**Background**

Hospital pharmacies make up chemotherapy doses by hand, which exposes staff to the drugs. An integrator wants a compounding robot cabinet to install in one hospital's cleanroom at a time and set up for that site's vials and bags. About 20 a year are needed. It is a premium product: safety comes before cost.

**Goals**

- Hold at least 12 vials up to 45 mm across (3 kg together) and 10 final bags or syringes (8 kg together). Bring any of them into use within 8 s.
- Pump three lines at 150 mL/min each.
- Weigh a bag of up to 2 kg, readable to 0.05 g.
- Print labels at the machine, and give room for 5 kg of supplies while loading.
- Decontaminate the chamber between batches without a hand inside.

**Constraints**

- Shut: downflow of 0.25 to 0.5 m/s, and at least 50 Pa below the room. Open: inflow of at least 0.4 m/s. The air speeds follow EN 12469.
- The door opens with at most 50 N.
- Contaminated filters come out without exposing staff.
- Stop function to ISO 13849 category 3. In a power cut, containment holds until the dose is ended.
- Surfaces stand daily wiping with chlorine cleaners.
- At most 1.95 m wide, 1.05 m deep, 2.55 m high and 900 kg. There is a service aisle of 0.8 m behind.
- Site connections: 230 V 16 A, Ethernet, and a 200 mm exhaust duct overhead.
- The disposable set is given. Its tube is 3.2 mm bore and 6.4 mm outside. Its closed connectors have a 7 mm waist between 12 mm shoulders, and join with a straight push of 25 N over 7 mm. Vial adaptors have an 8 mm neck under a 14 x 12 mm collar.
- The maker is a sheet-metal and machine shop. At this volume it can't pay for moulds or press dies.

## Design

**What moves, and what must stay in**

The liquid stays inside the disposable set, so the machine only has to bring closed connectors together, squeeze tube and weigh a bag. Everything else is containment.

My first thought is an arm that picks vials. With 500 mm of reach it wants about 1.0 x 0.8 m of clear plan, and at 0.4 m/s that takes 0.8 x 0.4 x 3,600 = 1,150 m³/h of filtered air. Two carousels that carry their loads to fixed couplers need a chamber of only 0.304 m². At 490 m³/h the downflow there is 0.136 / 0.304 = 0.45 m/s. The carousels also have fewer joints to clean, so I take them.

The upper one holds 15 inverted vials on a 160 mm radius, 66.5 mm apart. The lower one holds 12 containers on a 139 mm radius, with 326 mm between its disc and the floor for hanging bags. Between them stands a closed column with the drives, the pumps and the weigh cell. The upper disc, 376 mm across, reaches further back than the main rear wall allows, so the wall steps back 50 mm behind it.

**Turning and coupling**

The lower carousel carries the heavier load. Its 8 kg at 139 mm give 0.155 kg m², and I allow 0.25 for either carousel with its discs. Reaching 60°/s in 0.2 s takes 0.25 x 1.05 / 0.2 = 1.3 N m. A NEMA 23 stepper of 1.2 N m can't do that directly. Through a 10:1 planetary gearbox and a 14:42 toothed belt it could give 36 N m, so the drive's current holds it to 10 N m, 15 at peak, to spare the belt. Travel ends half a turn each way from home, so the longest move between two stations, on the upper carousel, is 336° and takes 336 / 60 + 0.2 = 5.8 s.

If all 8 kg hang on one side while a coupler pushes with 50 N, the tilting moment is 128 N x 0.139 m = 18 N m. Two 6006 bearings 80 mm apart take 225 N each from that, which is little for them. The solid 30 mm shaft bends by about 0.01 mm at the station circle. Both spindles share their housing, shaft and drive pieces.

The couplers are 16 mm air cylinders. At 2.5 bar they push 201 mm² x 0.25 MPa = 50 N, and they pull with 60 N at 4 bar. The dose head holds its connector 70 mm off the cylinder's axis, so its guide bushes stand 100 mm apart. After friction about 40 N should reach the connector, which needs 25. The vial coupler pushes sideways, so it stands on a 10 mm beam welded to the upper carousel's own deck, and not on the sheet hood. It is set to a gauge once the carousel is on.

**Pumping and weighing**

A 50 mL syringe drive would have to refill three times a minute at 150 mL/min, with valves in the set. Roller pumps touch only the outside of the tube. The tube's centre runs at 15.5 mm radius, so a turn sweeps at most 2π x 15.5 x 8.04 = 0.78 mL, or 235 mL/min at 300 rpm. The rollers' own dents take some of that.

Three rollers stand 120° apart and the track wraps 129°, so one roller always shuts the tube. The gap of 2.7 mm squeezes 3.2 mm of doubled wall. Closing the lid slides the track 6.9 mm home through a crank that stops 12° past dead centre. The motor's rated 1.2 N m gives 75 N at the rollers' 16 mm outer radius, which is to be tested against the tube's drag. Pump bodies, tracks and lids are milled PVDF.

The bag lies on a sloping tray over a bought 3 kg x 0.01 g weigh cell. Tray, foot and post weigh about 0.8 kg, so 2 kg on top leaves 0.2 kg. The compressor stands on rubber mounts so that it doesn't shake the cell.

**Air**

Blowing all the air through once would take 490 m³/h from the cleanroom. I recirculate it through H14 filters and exhaust only 100 m³/h. Make-up air enters the return duct through its own filter and damper, which keeps the chamber 75 Pa below the room.

That suction acts on 0.68 m² of pane: 51 N, or 27 N at the handle. With a 40 N door magnet, less the seal's push, the pull would be 59 N. So the magnet holds with 20 N, of which the seal takes 10 N, and the pull is 38 N. The controls also ease the suction to 15 Pa before unlocking, and the pull falls to about 16 N. Once the door opens, the exhaust fan runs up to 1,000 m³/h: 0.278 / 0.68 = 0.41 m/s.

A 610 x 610 mm supply filter would overhang the chamber, so I use 610 x 305 mm and spread its air with a finely slotted diffuser. Between batches an ozone generator works in a closed loop with the chamber. The exhaust passes a catalyst, and a monitor in the electrical bay watches for leaks.

**Metal for twenty a year**

The frame is welded from 40 mm square 304 tube, and drilled and tapped after welding. At 900 kg its four M16 feet would carry 2.2 kN each on average. The chamber is 2.5 mm 316 sheet, laser-cut and folded with 12 mm inside radii, with its seams ground flush for wiping. Outer panels are 1.5 mm sheet. Front panels seat on 6 mm packers and 2 mm shims, picked to suit, so the welded frame needn't be exact. Shafts, hubs and taps are turned. Coupler heads and hinges are milled. The carousel's dome is spun. Motors, gearboxes, bearings, filters, fans, glass and controls are bought.

The door is a 10 mm toughened pane of 17.5 kg on three hinges. It hangs between silicone pads, which can creep. With 12 mm bushes in its 18 mm holes it could then drop 3 mm, which is all of the gap between its edge and the frame. So the bushes are 16 mm across, and the pane rests on them before its clamps are tightened, so that it can't drop later. That sets it 1 mm low, and the hinge blocks float 1.5 mm each way, which is enough to centre it in the frame again.

**Power, leads and stopping**

The stop button and the guard lock feed a two-channel relay. It opens two contactors in series and vents the couplers, while the fans run on. The backed-up load is two 500 W fans and 240 W of 24 V supply: 1,240 W of the UPS's 1,800.

The only lead across a turning joint is the service door's earth strap, and the dose sensor's lead flexes with its coupler's 15 mm stroke. Motor leads, hoses and the sensor bus leave the column through its back and run behind the return duct to the electrical bay on the right.

**Building and servicing**

The frame comes first, then duct and chamber. The column is built on the bench, carousels and couplers included. It goes in through the door opening, hangs on two pins and is bolted from behind. Filters, fans and electrics follow, then skins and door, with the header last. Taking the header off gives access to the supply filter. The return filter comes out at the rear into a bag. The column's circuit board comes out with its window cover.

**Check against the brief**

- Vials and containers: met, 15 and 12 places, for 3 and 8 kg. Whether full bags of the site's sizes clear one another and the walls is to be tested. Time into use: met by calculation, 6.4 s with the coupler drawn back first and pushed home after.
- Pump rate and tube life: to be tested.
- Disposable set: the 8.2 mm forks and throats clear its 7 mm waist and 8 mm neck. The vial seats are missed: they are 14 mm long, like the collar, and must be cut longer to suit its tolerance.
- Weighing: range met with 0.2 kg to spare. Steadiness to 0.05 g in the downflow is to be tested.
- Labels: met, with a printer niche. The pull-out shelf for 5 kg is to be load-tested.
- Downflow: 0.45 m/s on average. The filter covers only part of the ceiling, so evenness is to be tested.
- Suction: 75 Pa by calculation, to be confirmed when the air is balanced. Missed while it is eased to 15 Pa behind the shut door: the easing must stop at 50 Pa, where the pull is about 29 N.
- Inflow: missed. It is 0.41 m/s inside the door seal, but 0.39 m/s over the 0.71 m² at the frame's outer face. The fan needs 730 of its 750 Pa, so this is the first thing to test. The exhaust fan must be stronger: with a tenth in hand, 0.44 x 0.714 x 3,600 = 1,130 m³/h needs about 730 x 1.13² = 930 Pa, and more as the filters load. Its room in the exhaust stack and its load on the UPS are to be worked out.
- Door pull: met by calculation, about 29 N in normal use once the easing stops at 50 Pa, and 38 N if the lock is released by hand before the suction is eased. A 40 N door magnet would make that 59 N. The 20 N magnet is 21 N at the handle, so the pull is 27 + 21 = 48 N even when the seal has gone slack and no longer helps; this is to be measured.
- Decontamination: to be tested.
- Filters: met for the return filter. Missed for the exhaust filter: its box is sealed, but its spigots must be capped as the clamps open. Missed too for the supply filter, whose lower face looks into the chamber and which is lifted out bare. Both must come out into bags like the return filter. That takes a housing that opens in place of the exhaust filter's sealed box, and a collar round the plenum's hatch; the room for these is to be worked out.
- Stop: laid out for category 3 at the motors, to be validated. Missed at the couplers: if their one dump valve sticks, they stay under air, so a second monitored valve must follow it in series. Power cut: open. The UPS carries the fans and controls, but the pumps stop, so a dose can't be finished. Either the UPS must carry the motor supply too, or the buyer must say whether a dose broken off counts as ended. The UPS's running time is to be worked out from its battery, then tested.
- Cleaning: mostly 316 in the chamber, 304 and painted steel outside, to be tested with the site's cleaner, the pump heads above all. Chlorine attacks acetal, so they and all like parts, such as the hinge bushes and the shelf's top, are made from PVDF, whose wear is to be tested. Chlorine also attacks the vial coupler's aluminium cylinder with its chromed brass air fittings, which must become stainless, and the 303 thumb screws, which must become 316. The sump has no drain, so the floor lifts out and spills are wiped up.
- Size: met, 1.77 x 0.97 x 2.29 m over feet, lock and exhaust spigot. Aisle: met, the filters need about 0.32 m behind the cabinet. Mass: estimated at 650 kg, to be weighed.
- Connections: met for the mains, where 2.2 kW draws 9.6 A, and for the 200 mm exhaust. Met for Ethernet: the switch has free ports, and the site's cable comes in through its own gland in the base plate and gets its plug inside.
- Cost: not costed.

The model below has neither the stronger exhaust fan nor the bagged change of the exhaust and supply filters yet. The second dump valve, the longer vial seats, the new limit on easing and the chlorine-proof parts are missing too. All must be made before its release.

design.py (build123d, millimetres) builds the pieces and their assembly, and ends with product, the parts list, where each made piece names the folder of its shop programs. Its other words: bodies: what moves as one, the first standing still; joins: how the copies of a body hold; joints: a tree, each at 0 in the pose drawn; stops: copies that meet at the end of a range; loops: pins that close a linkage; couples: gears, screws, belts and cables; cables: drawn only; order: each copy with the way it comes from, and how far; show: about six seconds of the product at work; along: threaded on before the wire is fixed; carries: the load of its use; yearly: how many are made in a year; spec: the ratings, loads, sizes and flows of such a product; drives: what moves each axis; tools: tool points with their payload; unit: two parts of one bought reducer or screw. Part 1 of 7:

FILE: design.py
"""Chemotherapy compounder: a filtered cabinet with two carousels, three tube pumps and a bag scale."""
import functools
import math

from build123d import *


# ======================================================================== sizes
# Cabinet pieces share one datum: the middle of the front face, at the floor. Column pieces share it too.
SKIN, LINER, HOUSING, PLATE = 1.5, 2.5, 2, 10  # sheet and plate thicknesses
TUBE, TUBE_WALL, TAPPED_WALL, LIGHT_WALL, TUBE_R = 40, 3, 4, 2, 6  # frame tubes; those that are tapped have the thickest wall, short ties the thinnest
PANEL_M, PANEL_HOLE = 4, 5.5  # panel screws; the frame is drilled and tapped after welding, spotted through the panels' holes
PACK, SHIM, SHIM_D, FRAME_GAP = 6, 2, 15, 3  # no panel spans the welded frame tightly: it is packed off by shims picked to suit, and clears the door frame
RIB, RIB_Z, FRONT_RIBS_X, PANEL_RIBS = (15, 35), (506, 1884), (-821, -404), (-150, 150)  # angles bonded behind the large panels
HALF_W, DEPTH, HEIGHT, FOOT_H = 868, 900, 2250, 100
POST_W, PANEL_X = 45, 822
LOW_Z, SILL_Z, DECK_Z, TOP_Z = FOOT_H + TUBE / 2, 480, 1914, HEIGHT - SKIN - PACK - TUBE / 2
LEVELS, FRAME_TOP = (LOW_Z, SILL_Z, DECK_Z, TOP_Z), TOP_Z + TUBE / 2
FRONT_Y, REAR_Y = SKIN + TUBE / 2, DEPTH - SKIN - TUBE / 2
FRONT_X, REAR_X, CROSS_X = HALF_W - SKIN - SHIM - TUBE / 2, 712, 416  # the sides close in toward the back
SPAN_Y = REAR_Y - FRONT_Y - TUBE
TAPER = math.degrees(math.atan2(FRONT_X - REAR_X, SPAN_Y))
SIDE_L = math.hypot(FRONT_X - REAR_X, SPAN_Y)
RAIL_HOLES, REAR_HOLES, SIDE_HOLES, LID_HOLES, POST_HOLES = (-780, -620, -470, 470, 620, 780), (40, 652), (-330, 330), (-240, 240), (-900, 0, 900)
BEARERS_Y, BEARER_Z = (120, 395, 502.5, 760), SILL_Z + TUBE
COLUMN_POSTS_X, BAY_POSTS_X, BAY_Y = (-205, 20), (CROSS_X, 790), 330
RETURN = 35  # flanges of the front panels
SEAM_Z, SKIN_Z, PLINTH_Z = DECK_Z - TUBE / 2 - PACK, SILL_Z + TUBE / 2 + SKIN, (FOOT_H - PACK - SKIN, SILL_Z - TUBE / 2 - SHIM - SKIN)
HEADER_GAP, HEADER_LIP, CATCHES_X, CATCH_SIZE, CATCH_HOLES = 1, 12, (-700, 700), (46, 14, 13), [(-17.5, 8), (17.5, 8)]  # the header hangs on screws from above, and magnets keep its foot
GRILLES_X, GRILLE_Z, GRILLE_D, GRILLE_PITCH, GRILLE_SLOT, GRILLE_BRIDGE = (-645, 558), 2030, 150, 15, 6, 8

PC_AT, PC_W, PC_H, PC_BEZEL, PC_CUT, SCREEN = (-606, 1596), 398, 257, 8, (378, 237), (344, 194)
LEGENDS_X, LEGEND_Z, LEGEND_W, LEGEND_H, BUTTON_PITCH, BUTTON_HOLE = (-693, -523), 1802, 106, 66, 52, 22.3  # IEC 60947-5-1 holes
BUTTONS_X = [x + s * BUTTON_PITCH / 2 for x in LEGENDS_X for s in (-1, 1)]
LAMP_AT, LAMP_W, LAMP_H, LAMP_D = (635, 1710), 90, 180, 37
NICHE_X, NICHE_Z, NICHE_DEPTH, NICHE_TRIM, DRAWER_Z = (-773, -453), (1152, 1380), 330, 10, (1055, 1141)
SHELF_Z, SHELF_H, SHELF_DEPTH, SHELF_TRAVEL, SLIDE_T, BOARD_T = 1106, 40, 320, 270, 12.7, 8
SHELF_X, SHELF_W = sum(NICHE_X) / 2, NICHE_X[1] - NICHE_X[0] - 2 * SLIDE_T
PEGS, LOCK_GROMMET = [(-763, 980), (-463, 980)], (-416, 1147)
SERVICE_X, SERVICE_Z, SERVICE_T, SERVICE_GAP, PIVOT, LATCH_AT = (443, 821), (505, 1380), 24, 2, (457, 13), (771, 946)
TRANSOM_Z, TONGUE_Y = SERVICE_Z[1] + 3 + TUBE / 2, SERVICE_T + 3.4

OPEN_X, OPEN_Z, OPEN_R = (-335, 325), (735, 1817), 55  # the door's opening
OPEN_W, OPEN_H, DOOR_AT = OPEN_X[1] - OPEN_X[0], OPEN_Z[1] - OPEN_Z[0], (sum(OPEN_X) / 2, sum(OPEN_Z) / 2)
JAMB_W, JAMB_T, JAMB_BEVEL, JAMB_R, PANE_T, PANE_GAP, PAD_T, PAD_SQUEEZE = 44, 20, 8, 10, 10, 3, 3, 0.5
PAD_GAP = PAD_T - PAD_SQUEEZE  # a pad on each face of the pane, as squeezed
GASKET_W, GASKET_FOOT, LIP_ROOT, LIP_LEAN, LIP_BITE = 8, 4, (2, 5), (55, 48), 0.4  # lip seal: it lands 7.5 inside the pane's edge and, bent 2 back, pushes with 20 N in all
HINGE_AT, HINGES_Z, HINGE_PIN, HINGE_H, LEAF_L, LEAF_BOLTS, KNUCKLE_R, DOOR_SWING = (338, -21.5), (846, 1273, 1700), 10, 40, 112, (-93, -50), 9, 110
HINGE_BOLTS, HINGE_HOLE, HINGE_SHIM, SEAL_WASHER, END_PLAY = (14.5, 10), 8, 1.5, (16, 2), 1  # each block is bolted from the chamber, floats 1.5 each way and is shimmed to the seal
LOCK_X, LOCK_Z, LOCK_H, LOCK_FRONT, CATCH_X, BOLT_THROW = (-378, -336), 1278, 112, -48, -298, 8
BOLT_SLOT, MAGNET_AT, MAGNET_Y, MAGNET_D = (12, 14), (-347, LOCK_Z + 22), -16, 16  # the door stops on the lock, whose magnet carries the seal, so the bolt runs free in its slot
CLAMP_PITCH, CLAMP_W, CLAMP_T, PANE_HOLE, PANE_BUSH_D, PANE_SPACER_D = LEAF_BOLTS[1] - LEAF_BOLTS[0], 36, 6, 18, 16, 9  # the pane floats 1 each way, and is let down on its bushes before its clamps are tightened

CHAMBER = [(-392, 12.5), (-392, 90), (-198, 470), (42, 470), (42, 420), (392, 420), (392, 12.5)]  # inside of the liner, in plan
COVE, SUMP_Z, FLOOR_Z, DIFFUSER_Z, ROOF_Z, BAY_BACK, BACK = 12, BEARER_Z + TUBE / 2, 730, 1822, 1862, CHAMBER[2][1], CHAMBER[4][1]
SKIRT_FOOT, SKIRT_SLOPE, SKIRT_GAP, LEDGE_L = [(-274, 14), (-192, 462)], 45, 2.5, 200
DIFFUSER_SPLIT, DIFFUSER_SLOT, DIFFUSER_PITCH, DIFFUSER_LUG_T, LUG_TAB = -100, 2.5, 10, 4, 16  # two leaves, which come out through the door
FLOOR_RIBS_X, FLOOR_RIB_Y, FLOOR_RIB_H, FLOOR_RIB_R = (-150, 10), (37, 446), 20, 10  # ribs on edge under the floor bridge its slot from ledge to ledge
GRID_X, GRID_Y, PORTS_X, PORT_Y = (-195, 375), (230, 314), (-95, -42, 44, 104), 52
CAMERA_S, CAMERA_Z, READER_Z, LIGHT_Y, LIGHT_Z, LIGHT_L = 322, 1596, 1674, 50, 1268, 640  # s runs along the slanted wall
HOOK_AT, PROBE_AT, NOZZLE_AT = (106, 1690), (260, 1274), (-157, 1575)  # the ozone nozzle lies behind the dome
WALL_COVER, WALL_COVER_AT, WALL_COVER_RIM, WALL_COVER_T = (230, 154), (262, 1699), 9, 3

DUCT_X, DUCT_Y, DUCT_FILTER_Z, STACK, STACK_Z, PIPE_D, INLET_D = (60, 394), (BACK + LINER, 800), 810, (-550, 685), 660, 200, 160  # air path
FILTER_AT, FILTER_SIZE, FAN_AT, PLENUM_X, PLENUM_Y, PLENUM_H = (65, 250), (610, 305, 117), (227, 611), (-280, 395), (72, 810), 222
FILTER_RIM, FILTER_SEAL, FILTER_PLAY, FILTER_SILL, FILTER_LIFT = 20, 3, 2, 40, 50  # a new gasket of 6 to 8 is squeezed to 3; the supply filter is lifted clear over the sill of the plenum's hatch
SUPPLY_JACK, SUPPLY_JACK_L, CLAMP_BAR, CLAMP_PAD, CLAMP_FOOT_H = (296, -164), 130, (30, 10), 3, 20  # both jacks stand right behind that hatch
FAN_DECK_Z, INLET_AT, HATCH_X, HATCH_Z, HATCH_R = DECK_Z + TUBE / 2 + LINER, (660, 660), (71, 383), (760, 1100), 12
FILTER_TOP, OZONE_RETURN = FAN_DECK_Z + FILTER_SEAL + FILTER_SIZE[2], (570, 1200)
PLENUM_HATCH = ((-250, 380), (FAN_DECK_Z + FILTER_SILL, FILTER_TOP + FILTER_LIFT + 20))
RETURN_FILTER, RETURN_AT, HOLD_T, CAM_X, CAM_T, CAM_LIFT, CAM_LEVER, CAM_HOLE = (287, 287, 292), (FAN_AT[0], 640), 6, 135, 10, 15, 120, 15.2
CAM_Z, RETURN_TOP, RAIL_Y = DUCT_FILTER_Z - CAM_LIFT - CAM_T / 2, DUCT_FILTER_Z + RETURN_FILTER[2] + FILTER_SEAL, 139
BAG_FLANGE_T, BAG_COLLAR_L, BEAD_D, BEADS_Z, BAG_ROOM, HATCH_DEPTH = 3, 40, 4, (14, 32), 16, 48  # the return filter is changed bag-in, bag-out
FLANGE_IN, FLANGE_OUT, FLANGE_STUD, FLANGE_FOAM, STUD_PITCH, PLENUM_FLANGE_T, HATCH_FLANGE_T = 3, 26, 17, 13, 155, 4, 3  # a box cover's flange, from the outside of its walls
STUD_M, STUD_L, COLLAR_D, COLLAR_T, FOAM_T = 5, 14, 12, 2, 3  # weld studs; a cover stops on their collars with its foam squeezed by a third
BASE_Z, BASE_UNITS = LOW_Z + TUBE / 2 + HOUSING, {"UPS": ((620, 330), (190, 420, 280)), "Compressor": ((-590, 330), (220, 340, 240)), "Ozone generator": ((-100, 640), (300, 200, 150))}
MAINS_AT, NETWORK_AT, COMPRESSOR_WAYS, SOCKET_L, MOUNT_H = (560, 760), (640, 760), ((7, 40), (6, 80)), 10, 20  # the compressor stands on rubber, for the scale's sake
PLATE_X, PLATE_Z, ROWS_Z, DIN_L, DIN_X = (400, 808), (540, 1420), (1270, 1070, 870, 670), 330, 604  # electrical plate
MODULES = {"Main switch": (0, [460], (36, 85, 70)), "Breaker": (0, [498], (36, 85, 70)), "UPS breaker": (0, [536], (36, 85, 70)),
           "Logic supply": (0, [591], (63, 125, 115)), "Motor supply": (0, [674], (85, 125, 125)), "Ethernet switch": (0, [745], (45, 110, 80)),
           "PLC": (1, [506], (130, 100, 75)), "Safety relay": (1, [595], (45, 100, 115)), "Contactor": (1, [642, 689], (45, 78, 90)), "Ozone relay": (1, [722], (18, 85, 70)), "Ozone monitor": (1, [750], (35, 90, 70)),
           "Stepper drive": (2, [462, 506, 550, 594, 638], (34, 118, 76)), "Fan terminals": (2, [676], (34, 70, 48)), "Pressure sensor": (2, [730], (70, 90, 70)),
           "Terminal row": (3, [530], (170, 50, 48)), "Dump valve": (3, [644], (45, 100, 70)), "Valve": (3, [694, 740], (36, 100, 60))}  # row, places along it, size

COLUMN = [(-243, 180), (37, 180), (37, 460), (-188, 460)]  # inside of the column's mantle, in plan
COLUMN_Z, COLUMN_Y, COLUMN_X = (1130, 1505), COLUMN[0][1], COLUMN[1][0]
PORT_X, PORT_Z, WINDOW_X, WINDOW_Z = (-112, -32), (1226, 1274), (-152, -32), (1305, 1465)  # cable port and service window through the back wall
COLUMN_PIN, COLUMN_PINS_X, DECK_GAP, FACE_GAP, PUMP_FRAME_T = 10, (-168, -16), 1, 2, 5  # pins that the column hangs on until it is bolted; room for the housing, and for the faceplate's gasket
MOTOR_LANE, HOSE_LANE, MOTOR_WAYS, HOSE_WAYS, BUS_WAY = PORT_Z[1] - 12, PORT_Z[0] + 14, (-100, -76, -88, -58, -46), (-54, -44, -100, -90), -67
FACE_X, FACE_Y, FACE_T, FACE_TOP, FACE_CUT = (-30, 184), 128, 6, 1452, (107, 1397)
HOOD = [(183.5, FACE_Y + FACE_T), (252, 416), (COLUMN_X + HOUSING, 416)]  # inside of the pump hood's side and back
FACET_Y, MANTLE_LEFT, MANTLE_FRONT, SHADE, TUBE_POST_AT = 205, (40, 245), ((-215, -81), (-115, -2)), (30, 20), (95, 170)
FACE_BOLTS = [(2, 1441), (86, 1442), *((x, z) for x in (2, 174) for z in (1355, 1270, 1185))]
NECK, NECK_NOTCHES, SHIELD_Z, SHIELD_KNEE, SHIELD_DROP = (158, 124, 31), (116, 16, 3), 1494, 112, 16
TUBE_EYE_AT, TUBE_EYE, TUBE_EYE_T = (169, 225), (26, 18, 27), 4  # outside, bore and height of the eye

UPPER, LOWER, UPPER_MOTOR, LOWER_MOTOR = (-74, 252), (25, 222), 120, 105  # carousel axes, and the way their motors lie
SHAFT_D, BEARING_D, BEARING_W, BEARING_SPAN, SEAL_D = 30, 55, 13, 80, 35  # 6006 bearings
SPINDLE_D, SPINDLE_FLANGE, NOSE_Z, TAIL_Z, SEAT_Z, HUB_Z, HUB_D, SPIGOT_D = 70, 100, 33, -75, 10, 43, 50, 16
SEAT2_Z = SEAT_Z + BEARING_W - BEARING_SPAN
BELT_PITCH, BELT_W, BELT_TEETH, BIG_TEETH, SMALL_TEETH, BELT_C, BELT_Z, GEAR_RATIO = 5, 15, 70, 42, 14, 102.6, -94.5, 10  # HTD 5M
DRIVE_T, PILLAR_L, PILLARS, SENSOR_R, KEY_Z = 6, 32, (60, 68), 27.5, -85
PULLEY_HUB_D, ABUTMENT_D, ABUTMENT_L = 46, 36, 2  # the big pulley's hub steps down to bear on the inner ring alone
MOTOR_PLATE_Z, GEARBOX_L = TAIL_Z - 2 * DRIVE_T - PILLAR_L, 60
NEMA, NEMA_PITCH, NEMA_PILOT, MOTOR_SHAFT = 56.4, 47.14, 38.1, 8  # NEMA 23 face
VIALS, VIAL_R, VIAL_SEAT, VIAL_THROAT, RING_D, RING_T, CARRIER_D, CARRIER_T, DOME_D, DOME_H = 15, 160, (14, 12.2), 8.2, 376, 5, 356, 6, 278, 62
CLOCK_PIN, CLOCK_AT, RING_PIN_R, SLIP = 4, (21, 0), 133, 0.02  # dowels that clock each carousel to its shaft and the vial ring to its carrier
CLOCK_SLOT = 5  # the dowel that only clocks stands in a slot of this length, which points at the spigot or dowel that centres
KNOB_R, KNOB_TURN, KNOB_Z, KNOB_HOLE = 92, 142, 1592, 25
DOSES, DOSE_R, DOSE_TURN, BAND_D, BAND_T, BAND_H, HOLDER_R, DISC_T, LOWER_HUB_H = 12, 139, -103, 254, 3, 20, 150, 4, 27
DISC_Z = COLUMN_Z[0] - HUB_Z - LOWER_HUB_H

PUMPS = [(78, 1396, 20), (141, 1310, 180), (90, 1224, -22)]  # x, z and the turn of each head
HEAD_BACK, HEAD_TAIL, HEAD_W, HEAD_BASE, HEAD_WALL, HEAD_TOP, LID_PIN, TRACK_W = -26, 60, 62, 12, 30, 38, (44, 20), 56
ROLLERS, ROLLER_R, ROLLER_D, ROLLER_PIN, ROTOR_D, CHEEK_T, CHEEKS_Z, TRACK_R = 3, 11, 10, 4, 30, 3, (9, 26), 18.7  # the gap shuts a 3.2 x 6.4 tube
PUMP_SHAFT, PUMP_BEARING, PUMP_END = 12, 24, -44  # 6901 bearings
LIP_R, LIP_Z, TRACK_FACE, TRACK_FLARE = 17.4, 25.5, 4, 7  # the lip keeps the tube under the rollers; the flared ends leave 129 degrees of track
JAW_Y, JAW_APEX, TUBE_Z = 24, -2.8, 19.5  # at each exit the shut track presses the tube by an eighth into a V
CRANK_R, OVER_CENTRE, GUIDE_SCREWS = 9, 12, [(23.5, -21), (23.5, 21)]  # the lid's crank slides the track home and stops past dead centre, where the tube holds it shut
CRANK_SHUT = (LID_PIN[0] - CRANK_R * math.cos(math.radians(OVER_CENTRE)), LID_PIN[1] - CRANK_R * math.sin(math.radians(OVER_CENTRE)))
TRACK_TRAVEL = CRANK_R * (math.cos(math.radians(OVER_CENTRE)) - math.sin(math.radians(OVER_CENTRE)))
RING_PRESS, DOWEL_PRESS, PVDF_PRESS, SHAFT_PRESS = 0.01, 0.02, 0.03, 0.03  # bearings sit on k6 journals in M7 seats; dowel holes are reamed undersize

BOX_X, BOX_Z, BOX_Y, BOX_SEAM, CELL_AT, CELL_Z, CELL = (-244, -122), (1170, 1291), 35, -211, (-177, 94), 1240, (44, 90, 40)
CAP_LUG_W, CAP_SCREWS_Z = 40, (1211, 1261)
CAP_SCREWS_Y = (BOX_Y + HOUSING + CAP_LUG_W / 2, COLUMN_Y - HOUSING - CAP_LUG_W / 2)
CAP_Z, TRAY_Z, TRAY_SLOPE, TRAY_X, TRAY_W, FOOT_T = 1302, 1351, 20, (-146, 100), 80, 3
CYLINDER_E, CYLINDER_PITCH, ROD_OUT, GUIDE_PIN = 29, 18, 4.5, 6  # compact cylinder, bore 16
# The couplers work the set's closed push-to-connect connector: membrane meets membrane in one straight push of 25 N, with no turn; a detent keeps it home,
# and both halves shut as they part. Its port is put on each vial, bag and syringe by hand before loading; the port's funnel catches 1.5 off centre
WAIST_D, NOSE_L, ENGAGE, VIAL_PORT, DOSE_PORT = 7, 14, 7, 12, 25  # nose: beyond the fork; ports: from the vial's axis, and above the lower disc
FORK_W, SHOULDER_D, FORK_T = WAIST_D + 1.2, 13, 6  # a fork pushes and pulls on shoulders of 12, and lets the connector float 0.5 each way
VIAL_CYLINDER, VIAL_STROKE, VIAL_GUIDE_Z, DOSE_STROKE, DOSE_HEAD_Z, DOSE_HEAD_H = (145, UPPER[1], 1520), 25, 1497, 15, 1097, 18
STAND_W, STAND_GAP, STAND_BOLTS, STAND_HOLE, STAND_WASHER = 30, 3, [(153, 1465), (199, 1465)], 9, (15, 2)  # the stand floats 2 each way, and is set to a gauge in a vial's seat
BEAM_Y, BEAM_ROOT, BEAM_Z, BEAM_POST, POST_GAP = UPPER[1] + STAND_W / 2, (0, 30), (1424, 1446, 1476), (145, 207), 2  # it hangs from the carousel's own deck
DOSE_AT = (LOWER[0] + DOSE_R * math.cos(math.radians(DOSE_TURN)), LOWER[1] + DOSE_R * math.sin(math.radians(DOSE_TURN)))
DOSE_CYLINDER, DOSE_GUIDE, DOSE_EYE = (DOSE_AT[0], 157), (22, 155), (-22, 84)
DOSE_PIN, DOSE_PIN_L, SLEEVE_D, SLEEVE_L, GUIDE_BUSH, THUMB_L = 10, 160, 18, 110, (12, 10), 10  # the dose head's guide; the thumb screws that bar each fork
GUIDE_Y, GUIDE_T, STATION_EYES, GUARD_PINS = 260, 6, [(104, 160), (-72, 215)], [(-48, 198), (140, 160), (168, 175)]
HOSE_HOLES, LEAD_HOLE, EYE_HOLE = [(180, 300), (196, 300)], (197, 286), (46, 160)
PCB, PCB_AT, PCB_HOLES, PCB_T, STANDOFF = (110, 70, 3), (sum(WINDOW_X) / 2, sum(WINDOW_Z) / 2), (100, 60), 1.6, 8  # the column's board
SENSORS = ("station 2", "bubble 1", "dose", "home 2", "bubble 2", "station 1", "home 1", "vial stroke", "dose stroke")
PLUGS, PLUG_H = {**{name: (36 - 12 * k, 27) if k < 7 else (12 * k - 94, -27) for k, name in enumerate(SENSORS)}, "load cell": (-27, -27), "bus": (25, -27)}, 9  # JST XH

CLEAR = {3: 3.4, 4: 4.5, 5: 5.5, 6: 6.6, 8: 9}
COARSE = {3: 0.5, 4: 0.7, 5: 0.8, 6: 1, 8: 1.25, 16: 2}
CUT = Mode.SUBTRACT


# ======================================================================== planes, patterns and features
def level(z):
    return Plane.XY.offset(z)


def under(z):
    """Looks down; its y is the cabinet's -y."""
    return Plane((0, 0, z), (1, 0, 0), (0, 0, -1))


def front(y):
    """Looks at the viewer; its y is the cabinet's z."""
    return Plane((0, y, 0), (1, 0, 0), (0, -1, 0))


def side(x):
    """Looks to the right; its x and y are the cabinet's y and z."""
    return Plane.YZ.offset(x)


FLIP = Rot(180, 0, 0)
HOME = Location()


def on(plane, points):
    """Seats on a plane: a screw's head lies on the side that the plane looks to."""
    return [plane.location * Pos(*p) for p in points]


def behind(plane, points):
    """The same seats, for screws that come from the other side."""
    return [s * FLIP for s in on(plane, points)]


def within(frames, seats):
    return [f * s for f in frames for s in seats]


def seen_from(place, seats):
    return within([place.inverse()], seats)


def grid(w, h, at=(0, 0)):
    return [(at[0] + i * w / 2, at[1] + j * h / 2) for i in (-1, 1) for j in (-1, 1)]


def ring(r, n, start=0):
    return [(r * math.cos(math.radians(start + k * 360 / n)), r * math.sin(math.radians(start + k * 360 / n))) for k in range(n)]


def span(middle, size):
    return middle - size / 2, middle + size / 2


def corners(xs, ys):
    return [(xs[0], ys[0]), (xs[1], ys[0]), (xs[1], ys[1]), (xs[0], ys[1])]


def wider(xs, ys, more):
    return [(a - more, b + more) for a, b in (xs, ys)]


def round_box(xs, ys):
    """Places for studs all round a box cover, evenly spaced from corner to corner."""
    rim = [Vector(p) for p in corners(*wider(xs, ys, FLANGE_STUD))]
    return [tuple(a + (b - a) * (k / n))[:2] for a, b in zip(rim, rim[1:] + rim[:1]) for n in [math.ceil((b - a).length / STUD_PITCH)] for k in range(n)]


def shifted(points, t):
    """An open path moved by t to its left, with mitred corners."""
    ways = [(Vector(b) - Vector(a)).normalized() for a, b in zip(points, points[1:])]
    lefts = [Vector(-w.Y, w.X) for w in [ways[0], *ways, ways[-1]]]
    return [tuple(Vector(p) + (a + b) * (t / (1 + a.dot(b))))[:2] for p, a, b in zip(points, lefts, lefts[1:])]


def outline(points, r=0):
    """A polygon; r rounds every corner, and a third number rounds its own."""
    with BuildSketch() as sketch:
        turn = sum(a[0] * b[1] - a[1] * b[0] for a, b in zip(points, [*points[1:], points[0]]))
        Polygon(*[p[:2] for p in (points if turn > 0 else points[::-1])], align=None)
        for p in points:
            if radius := p[2] if len(p) > 2 else r:
                fillet(sketch.vertices().sort_by_distance((*p[:2], 0))[0], radius)
    return sketch.sketch


def slab(plane, points, t, r=0, mode=Mode.ADD):
    """Extrudes an outline by t along the plane's normal."""
    extrude(plane * outline(points, r), amount=t, dir=plane.z_dir, mode=mode)


def block(xs, ys, zs, mode=Mode.ADD):
    with Locations((sum(xs) / 2, sum(ys) / 2, sum(zs) / 2)):
        Box(abs(xs[1] - xs[0]), abs(ys[1] - ys[0]), abs(zs[1] - zs[0]), mode=mode)


def boss(d, z0, z1, seats=(HOME,), mode=Mode.ADD):
    with Locations(*[s * Pos(0, 0, (z0 + z1) / 2) for s in seats]):
        Cylinder(d / 2, abs(z1 - z0), mode=mode)


def drill(seats, d, depth, start=0):
    boss(d, -start - depth, -start, seats, CUT)


def tap(seats, d, depth, start=0):
    """A blind thread, with its tap drill three pitches deeper."""
    drill(seats, d, depth, start)
    drill(seats, d - COARSE[d], depth + 3 * COARSE[d], start)


def sink(seats, d):
    """Countersinks for ISO 10642 heads."""
    with Locations(*seats):
        Cone(CLEAR[d] / 2, 1.125 * d, 1.125 * d - CLEAR[d] / 2, align=(Align.CENTER, Align.CENTER, Align.MAX), mode=CUT)


def hexagon(af, z0, z1, mode=Mode.ADD):
    slab(level(z0), ring(af / math.sqrt(3), 6), z1 - z0, mode=mode)


def turned(profile):
    """Revolves a half section of (radius, z) about z."""
    revolve(Plane.XZ * outline(profile), Axis.Z)


def bush(bore, outside, z0, z1, edge=0.3):
    """Half section of a sleeve with broken outer edges."""
    return [(bore / 2, z0), (outside / 2 - edge, z0), (outside / 2, z0 + edge), (outside / 2, z1 - edge), (outside / 2 - edge, z1), (bore / 2, z1)]


def bent(plane, path, t, height, r=None):
    """Sheet folded along a path: the metal lies on the path's left, and each bend has the inner radius r."""
    r, far = r or t, shifted(path, t)
    left = [(b[0] - a[0]) * (c[1] - b[1]) > (b[1] - a[1]) * (c[0] - b[0]) for a, b, c in zip(path, path[1:], path[2:])]
    near = [path[0], *((*p, r + t * k) for p, k in zip(path[1:], left)), path[-1]]
    far = [far[0], *((*p, r + t * (not k)) for p, k in zip(far[1:], left)), far[-1]]
    slab(plane, near + far[::-1], height)


def flange(plane, a, b, leg, t, angle=90):
    """Folds a leg off the edge from a to b of a sheet that lies on the plane: to the edge's left, and toward the normal if the angle is positive.
    leg is a length or an outline. Gives the leg's plane: x along the edge, y away from the bend."""
    start, end, n = plane.from_local_coords(a), plane.from_local_coords(b), plane.z_dir
    along = (end - start).normalized()
    centre = start + n * (2 * t if angle > 0 else -t)
    revolve(Face(Wire.make_polygon([start, end, end + n * t, start + n * t])), Axis(centre, along * math.copysign(1, angle)), abs(angle))
    turn = Axis((0, 0, 0), along)
    flat = Plane(centre + (start - centre).rotate(turn, angle), along, n.rotate(turn, angle))
    slab(flat, leg if isinstance(leg, list) else corners((0, (end - start).length), (0, leg)), t)
    return flat


def pan(plane, xs, ys, t, depths):
    """A sheet on the plane with flanges toward its normal; depths are the outer heights at left, top, right and bottom (0 for none)."""
    x0, y1, x1, y0 = (edge + way * 2 * t * bool(d) for edge, way, d in zip((xs[0], ys[1], xs[1], ys[0]), (1, -1, -1, 1), depths))
    rim = [(x0, y0), (x0, y1), (x1, y1), (x1, y0)]
    slab(plane, rim, t)
    return [flange(plane, a, b, d - 2 * t, t) if d else None for a, b, d in zip(rim, rim[1:] + rim[:1], depths)]


def slots(plane, places, length, width, depth):
    """Round-ended slots along the plane's x, cut against its normal."""
    with BuildSketch() as sketch:
        with Locations(*places):
            SlotOverall(length, width)
    extrude(plane * sketch.sketch, amount=depth, dir=-plane.z_dir, mode=CUT)


def tube(length, ends=0, wall=TUBE_WALL):
    """Square frame tube along x; ends slants both cuts alike."""
    extra = TUBE * bool(ends)
    slab(side(-length / 2 - extra), corners(span(0, TUBE), span(0, TUBE)), length + 2 * extra, TUBE_R)
    slab(side(-length), corners(span(0, TUBE - 2 * wall), span(0, TUBE - 2 * wall)), 2 * length, TUBE_R - wall, CUT)
    for way in (1, -1) * bool(ends):
        with Locations(Pos(way * length / 2, 0, 0) * Rot(0, 0, ends) * Pos(way * TUBE, 0, 0)):
            Box(2 * TUBE, 3 * TUBE, 3 * TUBE, mode=CUT)


# ======================================================================== frames of the sub-assemblies
ALONG_Y, UPRIGHT = Rot(0, 0, 90), Rot(0, -90, 0)
SIDE_MID = ((FRONT_X + REAR_X) / 2, (FRONT_Y + REAR_Y) / 2)
SIDES = [Pos(*SIDE_MID, 0) * Rot(0, 0, 90 + TAPER), Pos(-SIDE_MID[0], SIDE_MID[1], 0) * Rot(0, 0, -90 - TAPER)]  # -y looks outward
SIDE_RAILS = [s * Pos(0, 0, z) * (FLIP * Rot(0, 0, 180) if k else HOME) for k, s in enumerate(SIDES) for z in LEVELS]
POST_MID, UPRIGHT_MID = (PLINTH_Z[0] + HEIGHT) / 2, (FOOT_H + FRAME_TOP) / 2
CATCHES = on(level(DECK_Z + TUBE / 2), [(x, SKIN) for x in CATCHES_X])
DOOR = front(0).location * Pos(*DOOR_AT)
HINGES = [Pos(*HINGE_AT, z) for z in HINGES_Z]
HINGE_BLOCKS = within(HINGES, [Pos(0, 0, END_PLAY / 2)])  # each leaf stands on its lower ear
PANE_CLAMPS = [*behind(front(0), [(HINGE_AT[0] + sum(LEAF_BOLTS) / 2, z) for z in HINGES_Z]), behind(front(0), [(CATCH_X, LOCK_Z)])[0] * Rot(0, 0, 90)]  # z points into the chamber
PANE_BORES = within(PANE_CLAMPS, on(level(0), [(-CLAMP_PITCH / 2, 0), (CLAMP_PITCH / 2, 0)]))
SHELF = Pos(SHELF_X, 0, SHELF_Z)
SLIDES = [Pos(NICHE_X[0], 4, SHELF_Z - SHELF_H / 2), Pos(NICHE_X[1], 4, SHELF_Z - SHELF_H / 2) * Rot(0, 180, 0)]
SLANT_WAY = (Vector(CHAMBER[2]) - Vector(CHAMBER[1])).normalized()
SLANT = Plane(CHAMBER[1], SLANT_WAY, (SLANT_WAY.Y, -SLANT_WAY.X, 0))  # inner face of the slanted wall
CAMERA, READER = on(SLANT, [(CAMERA_S, CAMERA_Z), (CAMERA_S, READER_Z)])
LIGHTS = [*on(side(CHAMBER[0][0]), [(LIGHT_Y, LIGHT_Z)]), *behind(side(CHAMBER[-1][0]), [(LIGHT_Y, LIGHT_Z)])]
PROBE = behind(side(CHAMBER[-1][0]), [PROBE_AT])[0]
SPINDLES = [Pos(*UPPER, COLUMN_Z[1]) * Rot(0, 0, UPPER_MOTOR), Pos(*LOWER, COLUMN_Z[0]) * Rot(0, 0, LOWER_MOTOR) * FLIP]  # z points out of the column
GEARBOXES = within(SPINDLES, [Pos(BELT_C, 0, MOTOR_PLATE_Z)])
MOTORS = within(GEARBOXES, [Pos(0, 0, -GEARBOX_L)])
CARRIER, DISC = Pos(*UPPER, COLUMN_Z[1] + HUB_Z), Pos(*LOWER, DISC_Z) * Rot(0, 0, DOSE_TURN)
CLOCKS = within(SPINDLES, [Pos(*CLOCK_AT, HUB_Z)])
PUMP_AXES = on(front(FACE_Y), [p[:2] for p in PUMPS])
HEADS = [p * Rot(0, 0, turn) for p, (_, _, turn) in zip(PUMP_AXES, PUMPS)]
LID_AXIS = Pos(LID_PIN[0], 0, LID_PIN[1])
LIDS = within(HEADS, [LID_AXIS * Rot(0, 90, 0) * LID_AXIS.inverse()])
TRACKS, CRANKS = within(HEADS, [Pos(TRACK_TRAVEL, 0, 0)]), within(LIDS, on(front(0), [CRANK_SHUT]))
PUMP_MOTORS = within(PUMP_AXES, [Pos(0, 0, PUMP_END)])
TRAY = Pos(*CELL_AT, TRAY_Z) * Rot(0, TRAY_SLOPE, 0)
CYLINDERS = [Plane(VIAL_CYLINDER, (0, 1, 0), (-1, 0, 0)).location, Pos(*DOSE_CYLINDER, COLUMN_Z[0] + PLATE) * FLIP]  # z along the rod, ports toward -y
HOOD_WAY = (Vector(HOOD[1]) - Vector(HOOD[0])).normalized()
HOOD_SIDE = Plane(HOOD[0], HOOD_WAY, (HOOD_WAY.Y, -HOOD_WAY.X, 0)).offset(HOUSING)  # outer face
LEFT_WAY = (Vector(COLUMN[0]) - Vector(COLUMN[3])).normalized()
COLUMN_LEFT = Plane(COLUMN[3], LEFT_WAY, (LEFT_WAY.Y, -LEFT_WAY.X, 0)).offset(HOUSING)
BUBBLES, BUBBLE_WAY = [*on(HOOD_SIDE, [(30, 1356)]), *on(front(GUIDE_Y), [(262, 1344)])], on(HOOD_SIDE, [(175, 1344)])[0]
COVER_Y = BAY_BACK + LINER + PLATE + COLLAR_T
BOARD = front(COVER_Y - STANDOFF).location * Pos(*PCB_AT)  # on the window's cover, which brings it out with its plugs
COLUMN_PINS = behind(front(BAY_BACK + LINER + PLATE), [(x, 1390) for x in COLUMN_PINS_X])

CLIPS = [DISC * Rot(0, 0, k * 360 / DOSES) * Pos(DOSE_R, 0, 0) for k in range(DOSES)]
INLET = on(side(DUCT_X[1]), [INLET_AT])[0]
NOZZLES = [*on(front(BAY_BACK), [NOZZLE_AT]), *on(side(DUCT_X[0] + HOUSING), [OZONE_RETURN])]  # ozone in, and filtered air back to the generator
TAPS = [*on(side(CHAMBER[-1][0] + LINER), [(200, 1760)]), *on(side(DUCT_X[1]), [(660, 1490)]), *behind(level(FAN_DECK_Z - LINER), [(-200, 700)])]  # chamber, clean duct, plenum
DIFFUSER_LUGS = [Pos(x, y, DIFFUSER_Z + SKIN) * Rot(0, 0, turn) for y, turn, xs in ((CHAMBER[0][1], 0, (-350, -140, -60, 350)), (BAY_BACK, 180, (-150, -60)), (BACK, 180, (100, 350))) for x in xs]
FILTER_WELLS = [Pos(*FILTER_AT, FAN_DECK_Z) * Rot(0, 0, turn) for turn in (0, 180)]
FILTER_CLAMPS = [Pos(FILTER_AT[0] + k * SUPPLY_JACK[0], FILTER_AT[1], FILTER_TOP + CLAMP_PAD) for k in (1, -1)]
HATCH_BOX, HATCH_Y = wider(HATCH_X, HATCH_Z, BAG_ROOM), DUCT_Y[1] + BAG_FLANGE_T
BAG_COLLARS = within(behind(front(HATCH_Y), [(sum(HATCH_X) / 2, sum(HATCH_Z) / 2)]), [HOME, Rot(0, 0, 180)])


def unit_feet(name):
    """The tapped holes under a unit on the base plate."""
    w, d, _ = BASE_UNITS[name][1]
    return behind(level(0), grid(w - 60, d - 60) if name == "Compressor" else [(0, 30 - d / 2), (0, d / 2 - 30)])


MOUNTS = within([Pos(*BASE_UNITS["Compressor"][0], BASE_Z)], unit_feet("Compressor"))  # z points down


def cylinder_length(stroke):
    return stroke + 35


# ======================================================================== fastenings: the standard screw and its seats
# In the column and on the doors, screws that go into metal are set with a medium threadlocker, thumb screws apart; nuts on studs are serrated.
def rail_seats(z, down=False, xs=RAIL_HOLES):
    return (behind if down else on)(level(z), [(x, FRONT_Y) for x in xs])


def side_seats(z):
    return within(SIDES, on(level(z), [(s, 0) for s in LID_HOLES]))


NEMA_HOLES = grid(NEMA_PITCH, NEMA_PITCH)
FLANGE_SEATS, NOSE_SEATS, TAIL_SEATS = on(level(8), ring(43, 4, 45)), on(level(NOSE_Z + SKIN), ring(31.25, 4, 45)), behind(level(TAIL_Z - DRIVE_T), ring(31.25, 4, 45))
HUB_HOLES, PILLAR_HOLES = ring(13.5, 4, 45), grid(*PILLARS, (BELT_C, 0))
HEAD_SEATS, TRACK_SEATS = on(level(HEAD_TOP - 3.2), [(-19, -22), (-19, 22)]), on(level(HEAD_BASE), GUIDE_SCREWS)
PUMP_SEATS, CLAMP_GRIP, PANEL_SCREW = on(level(0), [(0, -21), (0, 21)]), PANE_T + 2 * PAD_GAP + CLAMP_T, f"ISO7380 M{PANEL_M}x8"
RING_HOLES, CYLINDER_HOLES = ring(146, VIALS, 180 / VIALS), [(-CYLINDER_PITCH / 2, CYLINDER_PITCH / 2), (CYLINDER_PITCH / 2, -CYLINDER_PITCH / 2)]
PC_HOLES, LAMP_HOLES, CAMERA_HOLES, READER_HOLES = grid(PC_W - 10, 180), [(0, -60), (0, 60)], ring(33, 3, 90), grid(72, 46)
LIGHT_HOLES, BUBBLE_BOLTS, SLIDE_HOLES, PACKED_SCREW = [(0, -280), (0, 280)], [(0, -22), (0, 22)], (40, 280), f"ISO7380 M{PANEL_M}x16"
HINGE_GRIP = SEAL_WASHER[1] + LINER + JAMB_T + HINGE_SHIM
SCREWS = {
    "Header screw": (PACKED_SCREW, rail_seats(HEIGHT)),
    "Catch screw": ("ISO7380 M3x8", within(CATCHES, on(level(3), CATCH_HOLES))),
    "Skin screw": (PACKED_SCREW, rail_seats(SEAM_Z - SKIN, True) + rail_seats(SKIN_Z + SKIN, xs=RAIL_HOLES[:3])),
    "Plinth screw": (PACKED_SCREW, rail_seats(PLINTH_Z[1] - SKIN, True) + rail_seats(PLINTH_Z[0], True)),
    "Post screw": (PANEL_SCREW, on(side(HALF_W), [(FRONT_Y, POST_MID + z) for z in POST_HOLES]) + behind(side(-HALF_W), [(FRONT_Y, POST_MID + z) for z in POST_HOLES])),
    "Side screw": (PANEL_SCREW, within(SIDES, on(front(-TUBE / 2 - SKIN), [(s, z) for s in SIDE_HOLES for z in LEVELS]))),
    "Rear screw": (PANEL_SCREW, behind(front(DEPTH), [(k * x, z) for k in (1, -1) for x in REAR_HOLES for z in LEVELS])),
    "Roof screw": (PANEL_SCREW, side_seats(FRAME_TOP + SKIN)),
    "Base screw": (PANEL_SCREW, side_seats(BASE_Z)),
    "Unit screw": ("ISO7380 M5x10", [s for name in ("UPS", "Ozone generator") for s in within([Pos(*BASE_UNITS[name][0], BASE_Z - HOUSING)], unit_feet(name))]),
    "Mount screw": ("ISO7380 M5x8", within(MOUNTS, [Pos(0, 0, HOUSING)])),
    "Plate screw": (PANEL_SCREW, on(front(BAY_Y), corners(BAY_POSTS_X, (PLATE_Z[0] + 30, PLATE_Z[1] - 30)))),
    "Rail screw": ("ISO7380 M5x10", on(front(BAY_Y - 1), [(DIN_X + k * (DIN_L / 2 - 10), z) for k in (-1, 1) for z in ROWS_Z])),
    "Supply jack": (f"ISO4017 M8x{SUPPLY_JACK_L}", within(FILTER_CLAMPS, [Pos(0, SUPPLY_JACK[1], CLAMP_BAR[1])])),
    "Bay fan screw": ("ISO4762 M4x30", [s for x in GRILLES_X for s in behind(front(FRONT_Y + TUBE / 2 + 5 + 25), grid(105, 105, (x, GRILLE_Z)))]),
    "Tongue screw": ("ISO7380 M5x8", behind(front(TONGUE_Y + 3), [LATCH_AT])),
    "Panel screw": ("ISO7380 M3x6", behind(front(SKIN), [(PC_AT[0] + x, PC_AT[1] + z) for x, z in PC_HOLES])),
    "Lamp screw": ("ISO7380 M4x8", behind(front(SKIN), [(LAMP_AT[0] + x, LAMP_AT[1] + z) for x, z in LAMP_HOLES])),
    "Peg screw": ("ISO7380 M4x8", behind(front(SKIN), PEGS)),
    "Cheek screw": ("ISO7380 M4x6", within(SLIDES, behind(side(-HOUSING), [(y, 0) for y in SLIDE_HOLES]))),
    "Shelf screw": ("ISO7380 M4x6", within(SLIDES, on(side(SLIDE_T + SKIN), [(y, 0) for y in SLIDE_HOLES]))),
    "Shelf top screw": ("ISO7380 M3x8", within([SHELF], behind(level(-SKIN), grid(220, 240, (0, SHELF_DEPTH / 2))))),
    "Hinge screw": ("ISO4017 M5x35", within(HINGE_BLOCKS, behind(front(CHAMBER[0][1] + SEAL_WASHER[1] - HINGE_AT[1]), [(HINGE_BOLTS[0], k * HINGE_BOLTS[1]) for k in (-1, 1)]))),
    "Pane screw": ("ISO7380 M6x30", within(PANE_BORES, [Pos(0, 0, PAD_GAP + CLAMP_T)])),
    "Lock screw": ("ISO4762 M5x35", on(front(-PANE_T - 27), [(sum(LOCK_X) / 2 + 3, LOCK_Z + z) for z in (-42, 42)])),
    "Diffuser screw": ("ISO7380 M4x6", within(DIFFUSER_LUGS, behind(level(-SKIN), [(0, 13)]))),
    "Wall cover screw": ("ISO7380 M4x5", on(front(BACK - WALL_COVER_T), grid(*(size - 2 * WALL_COVER_RIM for size in WALL_COVER), WALL_COVER_AT))),
    "Camera screw": ("ISO7380 M4x8", within([CAMERA], behind(level(-LINER), CAMERA_HOLES))),
    "Reader screw": ("ISO7380 M3x6", within([READER], behind(level(-LINER), READER_HOLES))),
    "Light screw": ("ISO7380 M4x8", within(LIGHTS, behind(level(-LINER), LIGHT_HOLES))),
    "Column bolt": ("ISO4762 M8x22", behind(front(BAY_BACK + LINER + PLATE), [(x, z) for x in COLUMN_PINS_X for z in (1180, 1320, 1460)])),
    "Spindle screw": ("ISO4762 M5x16", within(SPINDLES, FLANGE_SEATS)),
    "Nose screw": ("ISO7380 M4x8", within(SPINDLES, NOSE_SEATS)),
    "Drive plate screw": ("ISO7380 M4x12", within(SPINDLES, TAIL_SEATS)),
    "Motor plate screw": ("ISO4762 M5x12", within(SPINDLES, behind(level(MOTOR_PLATE_Z), PILLAR_HOLES))),
    "Gearbox screw": ("ISO4762 M5x12", within(GEARBOXES, on(level(DRIVE_T), NEMA_HOLES))),
    "Motor screw": ("ISO4762 M5x12", within(MOTORS + PUMP_MOTORS, behind(level(-5), NEMA_HOLES))),
    "Home target": ("ISO7380 M3x6", within(SPINDLES, behind(level(BELT_Z - 8.5), [(SENSOR_R, 0)]))),
    "Carrier screw": ("ISO4762 M4x16", within(SPINDLES[:1], on(level(HUB_Z + CARRIER_T), HUB_HOLES))),
    "Disc screw": ("ISO4762 M4x40", within(SPINDLES[1:], on(level(HUB_Z + LOWER_HUB_H + DISC_T), HUB_HOLES))),
    "Ring screw": ("ISO7380 M4x10", within([CARRIER], on(level(CARRIER_T + RING_T), RING_HOLES))),
    "Mantle screw": ("ISO7380 M4x8", [s for z, xs in zip((COLUMN_Z[0] + PLATE / 2, COLUMN_Z[1] - PLATE / 2), MANTLE_FRONT)
                                      for s in on(COLUMN_LEFT, [(s, z) for s in MANTLE_LEFT]) + on(front(COLUMN_Y - HOUSING), [(x, z) for x in xs])]
                     + on(side(COLUMN_X + HOUSING), [(y, COLUMN_Z[1] - PLATE / 2) for y in (220, 390)]) + on(HOOD_SIDE, [(s, COLUMN_Z[0] + PLATE / 2) for s in (40, 250)])),
    "Face screw": ("ISO7380 M4x12", on(front(FACE_Y), FACE_BOLTS)),
    "Pump housing screw": ("ISO10642 M4x12", within(PUMP_AXES, PUMP_SEATS)),
    "Head screw": ("ISO4762 M3x40", within(HEADS, HEAD_SEATS)),
    "Rotor screw": ("ISO7380 M4x8", within(PUMP_AXES, [Pos(0, 0, CHEEKS_Z[1] + CHEEK_T + 0.8)])),
    "Pump set screw": ("ISO4026 M4x5", within(PUMP_AXES, on(side(8.5), [(0, PUMP_END + 12)]))),
    "Pulley set screw": ("ISO4026 M4x4", within(GEARBOXES, on(side(8.5), [(0, DRIVE_T + 4.5)]))),
    "Bracket screw": ("ISO4762 M6x20", on(front(COLUMN_Y - 12), [(CELL_AT[0] + x, 1206) for x in (-9, 9)])),
    "Cell screw": ("ISO4762 M5x25", behind(level(CELL_Z - 18), [(CELL_AT[0], y) for y in (100, 150)])),
    "Scale screw": ("ISO4762 M6x20", on(level(CAP_Z - 10), [CELL_AT])),
    "Tray bolt": ("ISO4017 M4x8", on(level(CAP_Z + FOOT_T), [(CELL_AT[0] + x, CELL_AT[1]) for x in (-14, 14)])),
    "Cap screw": ("ISO7380 M4x8", on(side(BOX_X[1]), [(y, z) for y in CAP_SCREWS_Y for z in CAP_SCREWS_Z])),
    "Stand screw": ("ISO4762 M5x40", on(front(BEAM_Y - STAND_W - STAND_WASHER[1]), STAND_BOLTS)),
    "Vial cylinder screw": ("ISO4762 M4x12", within(CYLINDERS[:1], behind(level(-cylinder_length(VIAL_STROKE) - 6), CYLINDER_HOLES))),
    "Dose cylinder screw": ("ISO4762 M4x16", within(CYLINDERS[1:], on(level(PLATE), CYLINDER_HOLES))),
    "Vial head screw": ("ISO4762 M4x10", within(CYLINDERS[:1], [Pos(0, 0, ROD_OUT + 3)])),

    "Dose head screw": ("ISO4762 M4x40", behind(level(DOSE_HEAD_Z + 5), [DOSE_CYLINDER])),
    "Bubble screw": ("ISO7380 M3x8", within(BUBBLES[:1], behind(level(-HOUSING), BUBBLE_BOLTS))),
    "Guide screw": ("ISO7380 M3x10", within(BUBBLES[1:], behind(level(-GUIDE_T), BUBBLE_BOLTS))),
    "Board screw": ("ISO7380 M3x6", within([BOARD], on(level(PCB_T), grid(*PCB_HOLES)))),
}


def seats(name, part=slice(None)):
    return SCREWS[name][1][part]


FAN_HOLES, INLET_HOLES, COVER_T, LUG_T = grid(300, 300), grid(170, 170), 3, 1
STUDS = {  # what they are welded to, the thickness under the nut, and their seats
    "plenum": ("Fan deck-1", PLENUM_FLANGE_T, on(level(FAN_DECK_Z), round_box(PLENUM_X, PLENUM_Y))),
    "front hatch": ("Plenum-1", HOUSING, on(front(PLENUM_Y[0]), [(FILTER_AT[0] + x, z) for x in (-270, -90, 90, 270) for z in (PLENUM_HATCH[1][0] - 18, PLENUM_HATCH[1][1] + 18)])),
    "fan": ("Fan deck-1", 3, within([Pos(*FAN_AT, FAN_DECK_Z)], on(level(0), FAN_HOLES))),
    "hatch": ("Bag flange-1", HATCH_FLANGE_T, behind(front(HATCH_Y), round_box(*HATCH_BOX))),
    "inlet": ("Duct front-1", 2, within([INLET], on(level(0), INLET_HOLES))),
    "window": ("Column support-1", COVER_T, behind(front(BAY_BACK + LINER + PLATE), corners((WINDOW_X[0] + 12, WINDOW_X[1] - 12), (WINDOW_Z[0] - 14, WINDOW_Z[1] + 14)))),
    "frame earth": ("Bay post-2", LUG_T, [front(BAY_Y + HOUSING).location * Pos(BAY_POSTS_X[1], 520) * Rot(0, 0, 180)]),
    "strap earth": ("Mullion-1", LUG_T, [front(FRONT_Y + TUBE / 2).location * Pos(CROSS_X, 640) * FLIP * Rot(0, 0, -90)]),
    "door earth": ("Service door-1", LUG_T, [front(SKIN).location * Pos(520, 640) * FLIP * Rot(0, 0, -90)]),
}


def stud_holes(name):
    boss(CLEAR[6], 0, STUD_L, STUDS[name][2], CUT)


# ======================================================================== frame
def make_front_upright():
    with BuildPart() as upright:
        tube(FRAME_TOP - FOOT_H, wall=TAPPED_WALL)
        drill(on(front(-TUBE / 2), [(z + POST_MID - UPRIGHT_MID, 0) for z in POST_HOLES]), PANEL_M, TAPPED_WALL)
    return upright.part


def make_rear_upright():
    with BuildPart() as upright:
        tube(FRAME_TOP - FOOT_H)
    return upright.part


def make_front_rail():
    with BuildPart() as rail:
        tube(2 * FRONT_X - TUBE, wall=TAPPED_WALL)
        drill(on(level(TUBE / 2), [(x, 0) for x in RAIL_HOLES]), PANEL_M, TUBE)
    return rail.part


def make_sill_rail():
    with BuildPart() as rail:
        add(make_front_rail())
        drill(on(level(TUBE / 2), [(PIVOT[0], PIVOT[1] - FRONT_Y)]), 4, TAPPED_WALL)
    return rail.part


def make_deck_rail():
    with BuildPart() as rail:
        add(make_front_rail())
        drill(seen_from(Pos(0, FRONT_Y, DECK_Z), seats("Catch screw")), 3, 2 * TAPPED_WALL, 3)
    return rail.part


def make_rear_rail():
    with BuildPart() as rail:
        tube(2 * REAR_X - TUBE, wall=TAPPED_WALL)
        drill(behind(front(TUBE / 2), [(k * x, 0) for k in (1, -1) for x in REAR_HOLES]), PANEL_M, TAPPED_WALL)
    return rail.part


def make_side_rail():
    with BuildPart() as rail:
        tube(SIDE_L, -TAPER, TAPPED_WALL)
        drill(on(front(-TUBE / 2), [(s, 0) for s in SIDE_HOLES]), PANEL_M, TAPPED_WALL)
        drill(on(level(TUBE / 2), [(s, 0) for s in LID_HOLES]), PANEL_M, TUBE)
    return rail.part


def make_cross_rail():
    with BuildPart() as rail:
        tube(SPAN_Y, wall=LIGHT_WALL)
    return rail.part


def make_bearer():
    with BuildPart() as bearer:
        tube(2 * CROSS_X + TUBE, wall=LIGHT_WALL)
    return bearer.part


COLUMN_POST_Z, TIE_X, BAY_POST_Z = (SUMP_Z, DECK_Z - TUBE / 2), (TUBE / 2 - CROSS_X, COLUMN_POSTS_X[1] + TUBE / 2), (SILL_Z + TUBE / 2, DECK_Z - TUBE / 2)
MULLION_Z, TRANSOM_X = (SILL_Z + TUBE / 2, TRANSOM_Z + TUBE / 2), (CROSS_X + TUBE / 2, FRONT_X - TUBE / 2)


def make_column_post():
    with BuildPart() as post:
        tube(COLUMN_POST_Z[1] - COLUMN_POST_Z[0])
    return post.part


def make_post_tie():
    with BuildPart() as tie:
        tube(TIE_X[1] - TIE_X[0], wall=LIGHT_WALL)
    return tie.part


def make_bay_post():
    with BuildPart() as post:
        tube(BAY_POST_Z[1] - BAY_POST_Z[0], wall=TAPPED_WALL)
        drill(on(front(-TUBE / 2), [(z - sum(BAY_POST_Z) / 2, 0) for z in (PLATE_Z[0] + 30, PLATE_Z[1] - 30)]), PANEL_M, TAPPED_WALL)
    return post.part


def make_mullion():
    with BuildPart() as mullion:
        tube(MULLION_Z[1] - MULLION_Z[0], wall=LIGHT_WALL)
    return mullion.part


def make_transom():
    with BuildPart() as transom:
        tube(TRANSOM_X[1] - TRANSOM_X[0], wall=TAPPED_WALL)
        drill(behind(level(-TUBE / 2), [(PIVOT[0] - sum(TRANSOM_X) / 2, PIVOT[1] - FRONT_Y)]), 4, TAPPED_WALL)
    return transom.part


FOOT_PLATE_T = 20


def make_foot_plate():
    with BuildPart() as plate:
        slab(level(-FOOT_PLATE_T), corners(span(0, TUBE), span(0, TUBE)), FOOT_PLATE_T, TUBE_R)
        drill([HOME], 16, FOOT_PLATE_T)
    return plate.part


def make_levelling_foot():
    with BuildPart() as foot:
        turned([(0, 0), (40, 0), (40, 6), (14, 20), (8, 20), (8, 129), (7, 130), (0, 130)])
        hexagon(22, 20, 30)
    return foot.part


def make_column_support():
    with BuildPart() as plate:
        face = front(BAY_BACK + LINER + PLATE)
        slab(face, corners((COLUMN_POSTS_X[0] - 10, COLUMN_POSTS_X[1] + 10), (COLUMN_Z[0] - 10, COLUMN_Z[1] + 10)), PLATE, 5)
        column_ways(face, PLATE)
        drill(seats("Column bolt"), CLEAR[8], PLATE)
        drill(COLUMN_PINS, COLUMN_PIN - DOWEL_PRESS, PLATE)
    return plate.part


def column_ways(face, t):
    """The cable port, and the window through which the column's board and its plugs come out to the rear."""
    for xs, zs in ((PORT_X, PORT_Z), (WINDOW_X, WINDOW_Z)):
        slab(face, corners(xs, zs), t, 10, CUT)


def foam_frame(plane, xs, ys, width):
    """A gasket round an opening, as thick as it is before it is squeezed."""
    slab(plane, corners((xs[0] - width, xs[1] + width), (ys[0] - width, ys[1] + width)), FOAM_T, 3)
    slab(plane, corners(xs, ys), FOAM_T, mode=CUT)


def make_window_gasket():
    with BuildPart() as gasket:
        foam_frame(front(BAY_BACK + LINER + PLATE + FOAM_T), WINDOW_X, WINDOW_Z, 6)
    return gasket.part


def make_window_cover():
    with BuildPart() as cover:
        slab(front(COVER_Y + COVER_T), corners((WINDOW_X[0] - 6, WINDOW_X[1] + 6), (WINDOW_Z[0] - 22, WINDOW_Z[1] + 22)), COVER_T, 3)
        stud_holes("window")
        drill(seats("Board screw"), 3, COVER_T, PCB_T + STANDOFF)
    return cover.part


def make_fan_bracket():
    with BuildPart() as plate:
        slab(level(0), corners((-70, 70), (DECK_Z - 10 - GRILLE_Z, 70)), 5, 5)
        drill([Pos(0, 0, 5)], 116, 5)
        drill(on(level(5), grid(105, 105)), 4, 5)
    return plate.part


def make_door_keeper():
    with BuildPart() as keeper:
        slab(level(0), corners((-26, 0), (-30, 30)), 3, 2)
    return keeper.part
